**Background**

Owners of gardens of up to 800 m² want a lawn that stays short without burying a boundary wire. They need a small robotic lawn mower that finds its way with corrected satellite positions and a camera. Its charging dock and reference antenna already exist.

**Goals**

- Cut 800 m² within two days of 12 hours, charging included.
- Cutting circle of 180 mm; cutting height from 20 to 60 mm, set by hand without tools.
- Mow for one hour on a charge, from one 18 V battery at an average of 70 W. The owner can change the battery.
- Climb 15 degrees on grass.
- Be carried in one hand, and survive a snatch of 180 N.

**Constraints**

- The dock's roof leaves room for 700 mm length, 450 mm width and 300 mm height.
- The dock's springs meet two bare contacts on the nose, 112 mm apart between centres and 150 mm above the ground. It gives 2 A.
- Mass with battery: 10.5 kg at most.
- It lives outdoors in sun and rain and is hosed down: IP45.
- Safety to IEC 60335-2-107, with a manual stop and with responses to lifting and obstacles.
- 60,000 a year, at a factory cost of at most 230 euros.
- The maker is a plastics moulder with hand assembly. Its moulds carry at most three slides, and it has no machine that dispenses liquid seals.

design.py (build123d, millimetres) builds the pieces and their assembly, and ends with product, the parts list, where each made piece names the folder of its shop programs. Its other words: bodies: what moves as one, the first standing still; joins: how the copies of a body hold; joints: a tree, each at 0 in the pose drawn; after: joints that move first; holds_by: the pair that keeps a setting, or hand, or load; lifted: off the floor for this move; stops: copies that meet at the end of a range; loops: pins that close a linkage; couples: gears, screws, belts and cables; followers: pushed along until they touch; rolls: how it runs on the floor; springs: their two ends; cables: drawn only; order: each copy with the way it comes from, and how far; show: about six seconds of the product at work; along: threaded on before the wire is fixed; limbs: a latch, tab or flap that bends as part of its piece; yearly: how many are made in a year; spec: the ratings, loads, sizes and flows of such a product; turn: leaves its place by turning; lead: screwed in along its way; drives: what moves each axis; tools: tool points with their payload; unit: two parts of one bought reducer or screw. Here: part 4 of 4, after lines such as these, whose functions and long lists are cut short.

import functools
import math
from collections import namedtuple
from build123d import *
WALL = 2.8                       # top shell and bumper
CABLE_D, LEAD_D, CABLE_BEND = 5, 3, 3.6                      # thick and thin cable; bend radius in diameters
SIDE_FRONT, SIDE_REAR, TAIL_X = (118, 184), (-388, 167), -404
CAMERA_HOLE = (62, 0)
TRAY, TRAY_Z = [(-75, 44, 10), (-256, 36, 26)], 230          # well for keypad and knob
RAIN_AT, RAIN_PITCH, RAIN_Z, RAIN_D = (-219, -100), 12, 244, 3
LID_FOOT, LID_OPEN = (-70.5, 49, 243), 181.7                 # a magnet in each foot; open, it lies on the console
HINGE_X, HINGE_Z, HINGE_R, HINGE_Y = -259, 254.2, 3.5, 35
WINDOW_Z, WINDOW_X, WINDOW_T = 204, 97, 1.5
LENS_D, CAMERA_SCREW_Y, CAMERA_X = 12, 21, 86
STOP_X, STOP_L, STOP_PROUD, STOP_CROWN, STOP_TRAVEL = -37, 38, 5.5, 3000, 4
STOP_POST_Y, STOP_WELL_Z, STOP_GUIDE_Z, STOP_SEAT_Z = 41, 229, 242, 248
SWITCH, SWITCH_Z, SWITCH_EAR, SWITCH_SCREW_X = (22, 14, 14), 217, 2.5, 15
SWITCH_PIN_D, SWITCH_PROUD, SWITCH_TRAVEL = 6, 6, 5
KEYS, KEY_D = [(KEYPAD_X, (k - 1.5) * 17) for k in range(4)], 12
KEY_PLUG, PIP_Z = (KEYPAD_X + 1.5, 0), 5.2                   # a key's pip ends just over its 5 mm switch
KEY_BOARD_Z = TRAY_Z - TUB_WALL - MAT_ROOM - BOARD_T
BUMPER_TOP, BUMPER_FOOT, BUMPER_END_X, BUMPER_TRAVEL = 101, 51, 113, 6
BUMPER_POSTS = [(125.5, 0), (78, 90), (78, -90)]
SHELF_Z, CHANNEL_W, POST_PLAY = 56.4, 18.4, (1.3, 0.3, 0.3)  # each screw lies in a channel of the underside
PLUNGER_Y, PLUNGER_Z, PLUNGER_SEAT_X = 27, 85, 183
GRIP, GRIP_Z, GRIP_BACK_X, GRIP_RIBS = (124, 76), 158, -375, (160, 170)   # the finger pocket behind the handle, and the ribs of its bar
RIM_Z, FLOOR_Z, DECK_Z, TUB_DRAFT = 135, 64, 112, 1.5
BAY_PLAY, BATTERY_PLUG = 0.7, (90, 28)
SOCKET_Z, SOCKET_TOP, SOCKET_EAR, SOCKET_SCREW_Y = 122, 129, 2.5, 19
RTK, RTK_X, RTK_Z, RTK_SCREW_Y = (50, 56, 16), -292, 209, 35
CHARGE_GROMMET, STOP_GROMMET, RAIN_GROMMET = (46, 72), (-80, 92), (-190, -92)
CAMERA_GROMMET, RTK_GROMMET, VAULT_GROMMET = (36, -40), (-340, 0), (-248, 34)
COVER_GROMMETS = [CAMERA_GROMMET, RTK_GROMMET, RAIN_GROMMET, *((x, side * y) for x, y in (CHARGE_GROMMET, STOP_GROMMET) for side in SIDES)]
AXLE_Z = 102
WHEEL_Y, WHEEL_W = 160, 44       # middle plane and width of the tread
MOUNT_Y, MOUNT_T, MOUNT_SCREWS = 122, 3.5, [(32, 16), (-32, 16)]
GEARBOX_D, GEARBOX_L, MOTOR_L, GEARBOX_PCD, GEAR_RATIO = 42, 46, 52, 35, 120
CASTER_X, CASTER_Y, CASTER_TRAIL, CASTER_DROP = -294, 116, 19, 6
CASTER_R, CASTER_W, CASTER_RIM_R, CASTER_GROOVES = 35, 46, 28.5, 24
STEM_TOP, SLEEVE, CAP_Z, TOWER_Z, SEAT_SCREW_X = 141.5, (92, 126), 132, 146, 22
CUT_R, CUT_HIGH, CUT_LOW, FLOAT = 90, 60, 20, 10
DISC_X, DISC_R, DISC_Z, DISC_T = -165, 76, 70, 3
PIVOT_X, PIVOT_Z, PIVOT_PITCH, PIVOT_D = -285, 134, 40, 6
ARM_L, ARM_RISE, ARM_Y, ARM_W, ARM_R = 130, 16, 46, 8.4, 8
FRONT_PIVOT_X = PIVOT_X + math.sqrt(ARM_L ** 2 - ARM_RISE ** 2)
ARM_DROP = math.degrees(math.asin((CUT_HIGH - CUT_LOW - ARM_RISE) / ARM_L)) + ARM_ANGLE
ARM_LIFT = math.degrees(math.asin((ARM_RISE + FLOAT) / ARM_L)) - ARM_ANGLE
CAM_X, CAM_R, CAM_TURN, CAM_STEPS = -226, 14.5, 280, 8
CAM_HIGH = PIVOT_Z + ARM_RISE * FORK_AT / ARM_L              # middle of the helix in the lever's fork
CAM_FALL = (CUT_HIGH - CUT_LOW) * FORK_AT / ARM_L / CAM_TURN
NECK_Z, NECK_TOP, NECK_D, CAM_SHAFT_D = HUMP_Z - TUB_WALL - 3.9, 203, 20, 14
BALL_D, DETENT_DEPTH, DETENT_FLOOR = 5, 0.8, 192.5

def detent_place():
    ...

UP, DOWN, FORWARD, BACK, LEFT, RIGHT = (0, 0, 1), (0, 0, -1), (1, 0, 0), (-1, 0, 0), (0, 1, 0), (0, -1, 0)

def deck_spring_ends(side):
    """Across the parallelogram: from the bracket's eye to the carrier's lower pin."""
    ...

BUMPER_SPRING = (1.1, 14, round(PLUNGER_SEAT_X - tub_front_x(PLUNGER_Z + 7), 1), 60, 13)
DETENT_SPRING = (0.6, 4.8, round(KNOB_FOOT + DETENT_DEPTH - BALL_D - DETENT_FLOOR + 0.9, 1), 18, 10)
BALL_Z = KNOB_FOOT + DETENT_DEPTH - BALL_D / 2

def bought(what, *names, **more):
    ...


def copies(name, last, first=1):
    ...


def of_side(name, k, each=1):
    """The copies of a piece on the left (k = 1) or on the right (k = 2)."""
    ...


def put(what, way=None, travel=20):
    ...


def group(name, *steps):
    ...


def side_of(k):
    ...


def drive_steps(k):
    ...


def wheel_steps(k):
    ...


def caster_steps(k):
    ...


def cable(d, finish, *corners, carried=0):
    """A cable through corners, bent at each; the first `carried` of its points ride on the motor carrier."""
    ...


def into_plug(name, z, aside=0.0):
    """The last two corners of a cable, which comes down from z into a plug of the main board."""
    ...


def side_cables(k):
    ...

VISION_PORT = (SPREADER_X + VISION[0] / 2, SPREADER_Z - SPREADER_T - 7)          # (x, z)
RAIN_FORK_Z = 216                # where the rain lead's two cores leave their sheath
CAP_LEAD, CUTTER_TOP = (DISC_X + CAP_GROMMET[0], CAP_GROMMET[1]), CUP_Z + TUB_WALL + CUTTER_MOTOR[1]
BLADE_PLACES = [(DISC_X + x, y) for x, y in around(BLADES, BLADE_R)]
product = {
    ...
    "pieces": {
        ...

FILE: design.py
        **bought("ORING 42x2.5", "Drive O-ring"), **bought("ORING 20x3", "Neck O-ring"), **bought("ORING 50x2", "Cap O-ring"), **bought("ORING 12x1.5", "Vent O-ring"),
        **bought("soft closed-cell silicone sponge cord 3.5 mm, cut to length, ends bonded", "Cover seal", finish="#c8502a rubber", material="foam", grams=5),
        **bought("split cable grommet 3x14x3", "Cover grommet", finish="black rubber", material="rubber EPDM", grams=1.2),
        **bought("split cable grommet 5x20x3", "Vault grommet", "Cap grommet", finish="black rubber", material="rubber EPDM", grams=2.4),
        **bought("MAGNET 6x3", "Bumper magnet", "Lift magnet", "Lid magnet", "Catch magnet"), **bought("BALL 5", "Detent ball", finish="stainless steel"), **bought("INSERT M4x6", "Hatch insert", "Blade insert"),
        **bought("clevis pin 6x110 with groove, stainless", "Clevis pin", finish="stainless steel", material="stainless steel", grams=25), **bought("DIN6799 5", "E-clip"),
        **bought("spring pin ISO 8752 2x12, stainless", "Cap pin", finish="stainless steel", material="stainless steel", grams=0.2),
        **bought("nylon spacer 8.1x12x20", "Axle spacer", finish="white plastic", material="PA6", grams=1.4), **bought("nylon spacer 8.1x12x8", "Axle collar", finish="black plastic", material="PA6", grams=0.6),
        **bought("NYLON M3", "Gearbox washer"), **bought("NYLON M4", "Motor washer"),                            # they seal the screw holes
        **bought("wide washer ISO 7093 M4, stainless", "Axle washer", "Hub washer", finish="stainless steel", material="stainless steel", grams=0.8),
        **{name: piece for size, use, grams in ((3, "Stop", 0.4), (5, "Bumper", 1.5))
           for name, piece in bought(f"wide washer ISO 7093 M{size}, stainless", f"{use} washer", finish="stainless steel", material="stainless steel", grams=grams).items()},
        **bought("mudguard washer 6.4x25x1.5, stainless", "Wheel washer", finish="stainless steel", material="stainless steel", grams=5.4),
        **bought("TAPPING 4.2x13", *(f"{name} screw" for name in ("Cover", "Guard", "Shell", "Bumper", "Mount", "Seat", "Bracket", "Cap", "Knob", "Handle")), finish="stainless steel"),
        **bought("TAPPING 2.9x9.5", *(f"{name} screw" for name in ("Main board", "Hall board", "Spreader", "RTK", "Wing", "Panel", "Skirt", "Socket", "Console", "Keypad", "Stop", "Switch", "Hood", "Bezel", "Camera", "Contact")), finish="stainless steel"),
        # The screws of motors, wheels, disc and blades carry a thread-locking patch
        **bought("ISO7045 M3x8", "Vision screw", "Gearbox screw", finish="stainless steel"), **bought("ISO7380 M4x10", "Hatch screw", finish="stainless steel"),
        **bought("ISO7380 M4x8", "Axle screw", "Motor screw", "Hub screw", "Disc screw", finish="stainless steel"), **bought("ISO7380 M6x12", "Wheel screw", finish="stainless steel"),
    },
    "bodies": {
        "chassis": ["Chassis tub-1"],
        **{f"{side_of(k)[0]} wheel": [f"{name}-{k}" for name in ("Gearmotor output", "Axle bearing inner ring", "Wheel driver", "Wheel hub", "Tread", "Wheel washer", "Wheel screw", "Wheel cover")] for k in (1, 2)},
        **{f"{side_of(k)[0]} rotor": [f"Gearmotor rotor-{k}"] for k in (1, 2)},
        **{f"{side_of(k)[0]} caster": [*(f"{name}-{k}" for name in ("Caster rod", "Stem cap", "Cap pin", "Lift magnet", "Axle collar", "Axle spacer", "Axle washer", "Axle screw")), *of_side("Caster bearing inner ring", k, 2)] for k in (1, 2)},
        **{f"{side_of(k)[0]} caster wheel": [f"Caster hub-{k}", f"Caster tyre-{k}", *of_side("Caster side", k, 2), *of_side("Caster bearing outer ring", k, 2)] for k in (1, 2)},
        "lift lever": ["Lift lever-1", "Clevis pin-1", "E-clip-1"],      # the pin turns freely in lever, arms and bracket
        "upper arms": ["Deck arm-1", "Deck arm-2", "Cross pin-1"],
        "lower arms": ["Deck arm-3", "Deck arm-4", "Cross pin-2"],
        "carrier": ["Motor carrier-1", "Cutter motor-1", "Spindle seal-1", "Motor cap-1", "Cap O-ring-1", "Cap grommet-1", *copies("Cap screw", 2), *copies("Motor washer", 4), *copies("Motor screw", 4), *copies("Pivot pin", 4)],
        "disc": ["Cutter rotor-1", "Disc hub-1", "Hub washer-1", "Hub screw-1", "Cutting disc-1", *copies("Disc screw", 3), *copies("Blade insert", 3), *copies("Blade screw", 3)],
        **{f"blade {k}": [f"Blade-{k}"] for k in (1, 2, 3)},
        "knob": ["Height cam-1", "Height knob-1", "Knob screw-1"],
        "detent": ["Detent ball-1"],
        "bumper": ["Bumper-1", *copies("Bumper magnet", 2)],
        "stop bar": ["Stop bar-1", *copies("Stop washer", 2), *copies("Stop screw", 2)],
        **{f"{side_of(k)[0]} stop switch": [f"Stop plunger-{k}"] for k in (1, 2)},
        "lid": ["Lid-1", *copies("Lid magnet", 2)],
    },
    # The bearings' outer rings sit on crush ribs against a shoulder; the wheel's shaft is ground to k5 for its inner ring, and lip seals bring their own oversize.
    # The brass inserts are knurled and melted in, not pressed cold
    "joins": [
        *([f"{a}-{k}", f"{b}-{k}", how] for k in (1, 2) for a, b, how in (
            ("Tread", "Wheel hub", "overmould"), ("Caster tyre", "Caster hub", "overmould"), ("Wheel cover", "Wheel hub", "snap"), ("Wheel driver", "Wheel hub", "press"),
            ("Axle bearing outer ring", "Drive mount", "press"), ("Axle bearing inner ring", "Gearmotor output", "press"), ("Axle seal", "Drive mount", "press"),
            ("Cap pin", "Caster rod", "press"), ("Cap pin", "Stem cap", "press"))),
        *([f"{name}-{n}", f"Caster hub-{(n + 1) // 2}", how] for name, how in (("Caster bearing outer ring", "press"), ("Caster side", "snap")) for n in (1, 2, 3, 4)),
        *([f"Cross pin-{(n + 1) // 2}", f"Deck arm-{n}", "press"] for n in (1, 2, 3, 4)),
        *([copy, on, "press"] for name, count, on in (("Pivot pin", 4, "Motor carrier-1"), ("Spindle seal", 1, "Motor carrier-1"), ("Hatch insert", 4, "Chassis tub-1"), ("Blade insert", 3, "Cutting disc-1"),
                                                      ("Rain electrode", 2, "Top shell-1")) for copy in copies(name, count)),
        ["Hatch gasket-1", "Battery hatch-1", "glue"], ["Battery pad-1", "Battery hatch-1", "glue"],        # self-adhesive
        *([copy, on, "glue"] for name, count, on in (("Bumper magnet", 2, "Bumper-1"), ("Lid magnet", 2, "Lid-1"), ("Catch magnet", 2, "Top shell-1")) for copy in copies(name, count)),
        ["Camera window-1", "Camera bezel-1", "glue"], ["Left cheek-1", "Camera hood-1", "glue"], ["Right cheek-1", "Camera hood-1", "glue"],
    ],
    "joints": [
        *(joint for k in (1, 2) for name, side, *_ in [side_of(k)] for joint in (
            {"name": f"{name} wheel", "type": "hinge", "on": "chassis", "moves": f"{name} wheel", "at": [0, side * WHEEL_Y, AXLE_Z], "axis": LEFT},
            {"name": f"{name} rotor", "type": "hinge", "on": "chassis", "moves": f"{name} rotor", "at": [0, side * (MOUNT_Y - GEARBOX_L), AXLE_Z], "axis": LEFT},
            # The caster swivels without end, on the lawn too; only its drop needs the mower lifted
            {"name": f"{name} caster", "type": "turn-slide", "on": "chassis", "moves": f"{name} caster", "at": [CASTER_X, side * CASTER_Y, DECK_Z], "axis": DOWN, "range": {"slide": [0, CASTER_DROP], "turn": [-180, 180]}, "lifted": True},
            {"name": f"{name} caster wheel", "type": "hinge", "on": f"{name} caster", "moves": f"{name} caster wheel", "at": [CASTER_X - CASTER_TRAIL, side * CASTER_Y, CASTER_R], "axis": LEFT})),
        {"name": "height", "type": "hinge", "on": "chassis", "moves": "knob", "at": [CAM_X, 0, NECK_TOP], "axis": UP, "range": [0, CAM_TURN], "after": {"float": 0}, "holds_by": ["Detent ball-1", "Height knob-1"]},
        {"name": "detent", "type": "slide", "on": "chassis", "moves": "detent", "at": [*detent_place(), BALL_Z], "axis": DOWN, "range": [0, DETENT_DEPTH + 0.2]},
        {"name": "deck", "type": "hinge", "on": "chassis", "moves": "lift lever", "at": [PIVOT_X, 0, PIVOT_Z], "axis": LEFT, "range": [0, ARM_DROP]},
        {"name": "float", "type": "hinge", "on": "lift lever", "moves": "upper arms", "at": [PIVOT_X, 0, PIVOT_Z], "axis": RIGHT, "range": [0, ARM_LIFT], "holds_by": "load"},
        {"name": "carrier", "type": "hinge", "on": "upper arms", "moves": "carrier", "at": [FRONT_PIVOT_X, 0, PIVOT_Z + ARM_RISE], "axis": LEFT},
        {"name": "lower arms", "type": "hinge", "on": "chassis", "moves": "lower arms", "at": [PIVOT_X, 0, PIVOT_Z - PIVOT_PITCH], "axis": LEFT},
        {"name": "disc", "type": "hinge", "on": "carrier", "moves": "disc", "at": [DISC_X, 0, DISC_Z], "axis": UP},
        *({"name": f"blade {k}", "type": "hinge", "on": "disc", "moves": f"blade {k}", "at": [x, y, CUT_HIGH], "axis": UP} for k, (x, y) in enumerate(BLADE_PLACES, 1)),
        {"name": "bumper", "type": "slide", "on": "chassis", "moves": "bumper", "at": [*BUMPER_POSTS[0], SHELF_Z + WALL / 2], "axis": BACK, "range": [0, BUMPER_TRAVEL]},      # a blow on one corner also swings it two degrees
        {"name": "stop", "type": "slide", "on": "chassis", "moves": "stop bar", "at": [STOP_X, 0, STOP_WELL_Z], "axis": DOWN, "range": [0, STOP_TRAVEL]},
        *({"name": f"{name} stop switch", "type": "slide", "on": "chassis", "moves": f"{name} stop switch", "at": [STOP_X, side * STOP_POST_Y, SWITCH_Z], "axis": DOWN, "range": [0, SWITCH_TRAVEL]}
          for name, side, *_ in map(side_of, (1, 2))),
        {"name": "lid", "type": "hinge", "on": "chassis", "moves": "lid", "at": [HINGE_X, 0, HINGE_Z], "axis": RIGHT, "range": [0, LID_OPEN], "holds_by": "hand"},      # magnets hold it shut, its weight open
    ],
    "stops": [
        *({"joint": f"{side_of(k)[0]} caster.slide", "at": value, "between": [f"Stem cap-{k}", other]} for k in (1, 2) for value, other in ((0, "Chassis tub-1"), (CASTER_DROP, f"Caster seat-{k}"))),
        *({"joint": "height", "at": value, "between": ["Height knob-1", "Chassis cover-1"]} for value in (0, CAM_TURN)),
        *({"joint": "float", "at": value, "between": ["Cross pin-1", "Lift lever-1"]} for value in (0, ARM_LIFT)),
        *({"joint": "bumper", "at": value, "between": ["Bumper-1", "Chassis tub-1"]} for value in (0, BUMPER_TRAVEL)),
        {"joint": "stop", "at": 0, "between": ["Stop washer-1", "Top shell-1"]}, {"joint": "stop", "at": STOP_TRAVEL, "between": ["Stop bar-1", "Top shell-1"]},
        {"joint": "lid", "at": 0, "between": ["Lid-1", "Top shell-1"]}, {"joint": "lid", "at": LID_OPEN, "between": ["Lid-1", "Console-1"]},
    ],
    "loops": [{"between": ["lower arms", "carrier"], "at": [FRONT_PIVOT_X, 0, PIVOT_Z + ARM_RISE - PIVOT_PITCH], "axis": LEFT}],
    "couples": [
        *({"follows": f"{side_of(k)[0]} rotor", "drive": f"{side_of(k)[0]} wheel", "ratio": GEAR_RATIO, "between": [f"Gearmotor rotor-{k}", f"Gearmotor output-{k}"], "unit": True} for k in (1, 2)),
        {"follows": "deck", "drive": "height", "ratio": ARM_DROP / CAM_TURN, "between": ["Lift lever-1", "Height cam-1"]},       # the fork's arc bends the ratio by under 2 %
    ],
    # A key's crown dishes, so that its pip sinks 0.45 straight down onto the switch
    "limbs": [{"name": f"key {k}", "of": "Key mat-1", "box": [[x - 4, y - 2, PIP_Z - 0.1], [x + 3, y + 2, 9]], "at": [x - 4, y, TRAY_Z + 2.2], "axis": LEFT, "range": [0, 6.5]}
              for k, (x, y) in enumerate(KEYS, 1)],
    "followers": [{"joint": "detent", "between": ["Detent ball-1", "Height knob-1"], "toward": -1},
                  *({"joint": f"{side_of(k)[0]} stop switch", "between": [f"Stop plunger-{k}", f"Stop screw-{k}"], "toward": -1} for k in (1, 2))],
    "springs": [
        *(spring for k in (1, 2) for name, side, *_ in [side_of(k)] for spring in (
            {"copy": f"Bumper spring-{k}", "from": ["bumper", [PLUNGER_SEAT_X, side * PLUNGER_Y, PLUNGER_Z]], "to": ["chassis", [PLUNGER_SEAT_X - BUMPER_SPRING[2], side * PLUNGER_Y, PLUNGER_Z]]},
            {"copy": f"Stop spring-{k}", "from": ["chassis", [STOP_X, side * STOP_POST_Y, STOP_WELL_Z]], "to": ["stop bar", [STOP_X, side * STOP_POST_Y, STOP_SEAT_Z]]},
            {"copy": f"Deck spring-{k}", "from": ["chassis", list(deck_spring_ends(side)[0])], "to": ["carrier", list(deck_spring_ends(side)[1])]},
            {"copy": f"Caster spring-{k}", "from": [f"{name} caster", [CASTER_X, side * CASTER_Y, CAP_Z + 2.5]], "to": ["chassis", [CASTER_X, side * CASTER_Y, TOWER_Z]]})),
        {"copy": "Detent spring-1", "from": ["chassis", [*detent_place(), DETENT_FLOOR]], "to": ["detent", [*detent_place(), DETENT_FLOOR + DETENT_SPRING[2]]]},
    ],
    "drives": [
        *({"joint": f"{side_of(k)[0]} wheel", "by": [f"Gearmotor case-{k}", f"Gearmotor rotor-{k}"], "rated": 2.5, "peak": 4.5, "speed": 210, "brake": False} for k in (1, 2)),
        {"joint": "disc", "by": ["Cutter motor-1", "Cutter rotor-1"], "rated": 0.15, "peak": 0.25, "speed": 16800, "brake": False},
    ],
    # The mower carries no payload; its tool point is the middle of the cut.
    "tools": [{"on": "Cutting disc-1", "at": [DISC_X, 0, CUT_HIGH], "payload_kg": 0}],
    "rolls": {"along": FORWARD, "wheels": [["left wheel", "Tread-1"], ["right wheel", "Tread-2"], ["left caster wheel", "Caster tyre-1"], ["right caster wheel", "Caster tyre-2"]]},
    # Rails: VBAT, 18 V from the pack through its socket and a 10 A fuse. The dock's 2 A reach it through a diode and a switch, which the controller closes only between 0 and 45 C in the pack.
    #        VMOT, 18 V 8.5 A from VBAT through a P-channel switch, which opens when either stop switch opens, a core of theirs breaks, or the controller drops RUN.
    #        5 V 3 A from pack or dock (TPS5430), which the first key or the dock turns on and the controller holds, for modules, sounder, gate logic and the motors' Hall sensors.
    #        3.3 V 0.5 A from 5 V for controller, tilt sensor, keypad and Hall boards.
    # Each motor has an interlocked bridge of six 35 A MOSFETs on VMOT and an eight-core cable for phases and Hall sensors; comparators limit the wheel motors to 2.1 A and the blade motor to 4.3 A.
    # Each stop switch has a four-core lead: the first contacts, in series, hold VMOT on; the second, in series too, go to the controller, which compares the two.
    # The camera goes to the vision module; that and the RTK module have a serial port each. The keypad's nine cores carry keys and lamps; the rain electrodes have a two-core lead.
    # Lift and bump sensors are linear, with an analogue input and a three-core lead each; the controller learns their rest level. There is no fan, and the motors brake through their bridges.
    # Loops in the cables of keypad, stop switches, rain sensor, camera, contacts and vision module let shell and cover be lifted and unplugged.
    # Every lead is fitted finished: its plug, or a contact's ring terminal, passes the open hole, and the split grommet follows.
    "cables": [
        cable(CABLE_D, "red rubber", (*BATTERY_PLUG, SOCKET_TOP), (*BATTERY_PLUG, 154), *into_plug("battery", 154)),
        cable(CABLE_D, "black rubber", (*CAP_LEAD, CUTTER_TOP), (*CAP_LEAD, 159), (-128, CAP_LEAD[1], 159), (-128, 28, 159),          # a slack loop over the motor
              (*VAULT_GROMMET, 154), (*VAULT_GROMMET, 192.5), (-110.5, VAULT_GROMMET[1], 192.5), (-110.5, VAULT_GROMMET[1], 166), *into_plug("blade motor", 145), carried=7),
        cable(4, "grey rubber", (*KEY_PLUG, KEY_BOARD_Z - 1), (*KEY_PLUG, 157), (-24, 6, 157), (-24, -36, 157), *into_plug("keypad", 155)),
        cable(LEAD_D, "blue rubber", (*RAIN_AT, RAIN_FORK_Z), (*RAIN_AT, 200), (-280, -106, 198), (-280, -80, 190), (*RAIN_GROMMET, 186), (*RAIN_GROMMET, 146), (-110, -92, 146), *into_plug("rain", 146)),
        cable(LEAD_D, "black rubber", (CAMERA_X - 6, 0, WINDOW_Z), (*CAMERA_HOLE, WINDOW_Z), (*CAMERA_HOLE, 173), (58, 45, 176), (CAMERA_GROMMET[0], 45, 184), (*CAMERA_GROMMET, 184),
              (*CAMERA_GROMMET, 152.5), (27, -16, 152.5), (4, -16, VISION_PORT[1]), (VISION_PORT[0], -16, VISION_PORT[1])),
        cable(LEAD_D, "grey rubber", (VISION_PORT[0], 20, VISION_PORT[1]), (4, 20, VISION_PORT[1]), (24, 20, 157), (82, 20, 152), (82, -6, 152), *into_plug("vision", 149)),
        cable(LEAD_D, "grey rubber", (RTK_X - RTK[0] / 2 + 3, 0, RTK_Z - 3), (*RTK_GROMMET, RTK_Z - 3), (*RTK_GROMMET, 152), (-322, -78, 152), (-110, -78, 152), *into_plug("RTK", 152)),
        *side_cables(1), *side_cables(2),
    ],
    "order": [
        put("Chassis tub-1"), put(copies("Hatch insert", 4), DOWN), put("Vault grommet-1", UP),
        put(copies("Hall board", 4), UP, 90), put(copies("Hall board screw", 4), UP, 90), put("Battery socket-1", UP, 80), put(copies("Socket screw", 2), UP, 80),
        *drive_steps(1), *drive_steps(2),
        put("Main board-1", UP, 80), put(copies("Main board screw", 4), UP, 80),
        group("deck",
              put("Motor carrier-1"), put("Spindle seal-1", UP, 85), put(["Cutter motor-1", "Cutter rotor-1"], UP, 100), put(copies("Motor washer", 4), DOWN), put(copies("Motor screw", 4), DOWN),
              group("cap", put("Motor cap-1"), put("Cap O-ring-1", DOWN), put("Cap grommet-1", UP)), put("@cap", UP, 30), put(copies("Cap screw", 2), UP, 35),
              group("lower arms", put("Cross pin-2"), put("Deck arm-3", LEFT), put("Deck arm-4", RIGHT)), put("@lower arms", BACK, 70),
              put("Pivot pin-3", LEFT, 30), put("Pivot pin-4", RIGHT, 30), put(copies("Deck spring", 2), UP, 50),
              group("upper arms", put("Cross pin-1"), put("Lift lever-1", RIGHT, 80), put("Deck arm-1", LEFT), put("Deck arm-2", RIGHT)), put("@upper arms", UP, 40),
              put("Pivot pin-1", LEFT, 30), put("Pivot pin-2", RIGHT, 30),
              put("Pivot bracket-1", BACK, 55), put(copies("Clevis pin", 2), RIGHT, 120), put(copies("E-clip", 2), FORWARD, 15)),
        put("@deck", DOWN, 130), put(copies("Bracket screw", 4), DOWN, 110), {**put("Height cam-1", DOWN, 165), "lead": 360 * CAM_FALL, "at": [CAM_X, 0, CAM_HIGH]},
        *caster_steps(1), *caster_steps(2),
        put("Cover seal-1", UP, 80), put("Neck O-ring-1", UP, 30),
        group("computer", put("Heat spreader-1"), put("Vision module-1", DOWN), put(copies("Vision screw", 4), UP)),
        group("cover", put("Chassis cover-1"), put(copies("Cover grommet", len(COVER_GROMMETS)), UP), group("vent", put("Vent-1"), put("Vent O-ring-1", DOWN)), put("@vent", UP), put("Vent nut-1", DOWN, 40),
              put("Key mat-1", DOWN, 100), put("Keypad board-1", DOWN, 100), put(copies("Keypad screw", 4), DOWN, 100),
              put("@computer", DOWN, 60), put(copies("Spreader screw", 4), DOWN, 60), put("RTK module-1", UP), put(copies("RTK screw", 2), UP)),
        put("@cover", UP, 85), put(copies("Cover screw", 14), UP, 100),
        put("Detent spring-1", UP, 30), put("Detent ball-1", UP, 30), put("Height knob-1", UP, 30), put("Knob screw-1", UP, 45),
        group("camera", put("Camera bezel-1"), put("Camera window-1", FORWARD), put("Camera-1", BACK, 30), put(copies("Camera screw", 2), BACK, 30)),
        group("hood", put("Camera hood-1"), put("Left cheek-1", LEFT), put("Right cheek-1", RIGHT), put("@camera", DOWN, 60), put(copies("Bezel screw", 2), DOWN, 40)),
        group("top",
              put("Top shell-1"), put(copies("Rain electrode", 2), UP), put(copies("Catch magnet", 2), UP), put(copies("Charging contact", 2), DOWN, 70), put(copies("Contact screw", 2), DOWN, 70),
              put(["Left wing-1", "Right wing-1"], UP, 120), put(copies("Wing screw", 6), DOWN, 140),
              put("@hood", UP, 90), put(copies("Hood screw", 4), DOWN, 140),
              group("lid", put("Lid-1"), put(copies("Lid magnet", 2), DOWN)), put("@lid", UP, 30), put("Console-1", UP, 40), put(copies("Console screw", 6), DOWN, 150),
              put(copies("Stop spring", 2), UP, 40), put("Stop bar-1", UP, 40), put(copies("Stop washer", 2), DOWN, 140), put(copies("Stop screw", 2), DOWN, 150),
              *(put([f"Stop switch-{k}", f"Stop plunger-{k}"], DOWN, 140) for k in (1, 2)), put(copies("Switch screw", 4), DOWN, 140),
              put("Carry handle-1", BACK, 30), put("Handle cup-1", FORWARD, 30), put(copies("Handle screw", 4), FORWARD), put("Rear skirt-1", (-0.1, 0, -1), 120), put(copies("Skirt screw", 4), FORWARD),
              put("Left side panel-1", LEFT), put(of_side("Panel screw", 1, 4), RIGHT, 14), put("Right side panel-1", RIGHT), put(of_side("Panel screw", 2, 4), LEFT, 14)),
        put("@top", UP, 210), put(copies("Shell screw", 6), DOWN, 190),
        put(["Left blade guard-1", "Right blade guard-1"], DOWN, 80), put(copies("Guard screw", 4), DOWN, 80),
        put("Battery pack-1", DOWN, 80), group("hatch", put("Battery hatch-1"), put("Hatch gasket-1", UP), put("Battery pad-1", UP)), put("@hatch", DOWN, 30), put(copies("Hatch screw", 4), DOWN, 30),
        group("bumper", put("Bumper-1"), put(copies("Bumper magnet", 2), BACK, 60), put(copies("Bumper spring", 2), BACK, 100)),
        put("@bumper", DOWN, 70), put(copies("Bumper washer", 3), DOWN), put(copies("Bumper screw", 3), DOWN),
        *wheel_steps(1), *wheel_steps(2),
        put("Disc hub-1", DOWN, 40), put("Hub washer-1", DOWN, 30), put("Hub screw-1", DOWN, 35),
        group("disc", put("Cutting disc-1"), put(copies("Blade insert", 3), DOWN)), put("@disc", DOWN, 30), put(copies("Disc screw", 3), DOWN, 35),
        put(copies("Blade", 3), DOWN), put(copies("Blade screw", 3), DOWN, 25),
    ],
    "show": [
        {"move": {"lid": LID_OPEN, "float": 0}, "seconds": 0.8},
        {"move": {"height": CAM_TURN * 3 / 4, "float": 0}, "seconds": 1.2},
        {"move": {"lid": 0}, "seconds": 0.6},
        {"move": {"roll": 300, "disc": -1080, "float": ARM_LIFT}, "seconds": 1.2, "steady": True},
        {"move": {"roll": 600, "disc": -2160, "float": 0}, "seconds": 1.2, "steady": True},
        {"move": {"bumper": BUMPER_TRAVEL, "disc": -2340}, "seconds": 0.3},
        {"move": {"bumper": 0, "roll": 450, "disc": -2880, "left caster.turn": 150, "right caster.turn": 150}, "seconds": 1},
        {"move": {"stop": STOP_TRAVEL, "disc": -2970}, "seconds": 0.4},
    ],
    "spec": {"size": [620, 390, 260], "grams": 9180, "volts": 18, "watts": 70, "ip": 45, "run_hours": 1,
             # The mower hangs nose down from its handle; a snatch doubles its weight.
             "loads": [{"on": "Carry handle-1", "newtons": 180, "way": BACK, "at": [TAIL_X, 0, GRIP_RIBS[0]]}]},
}
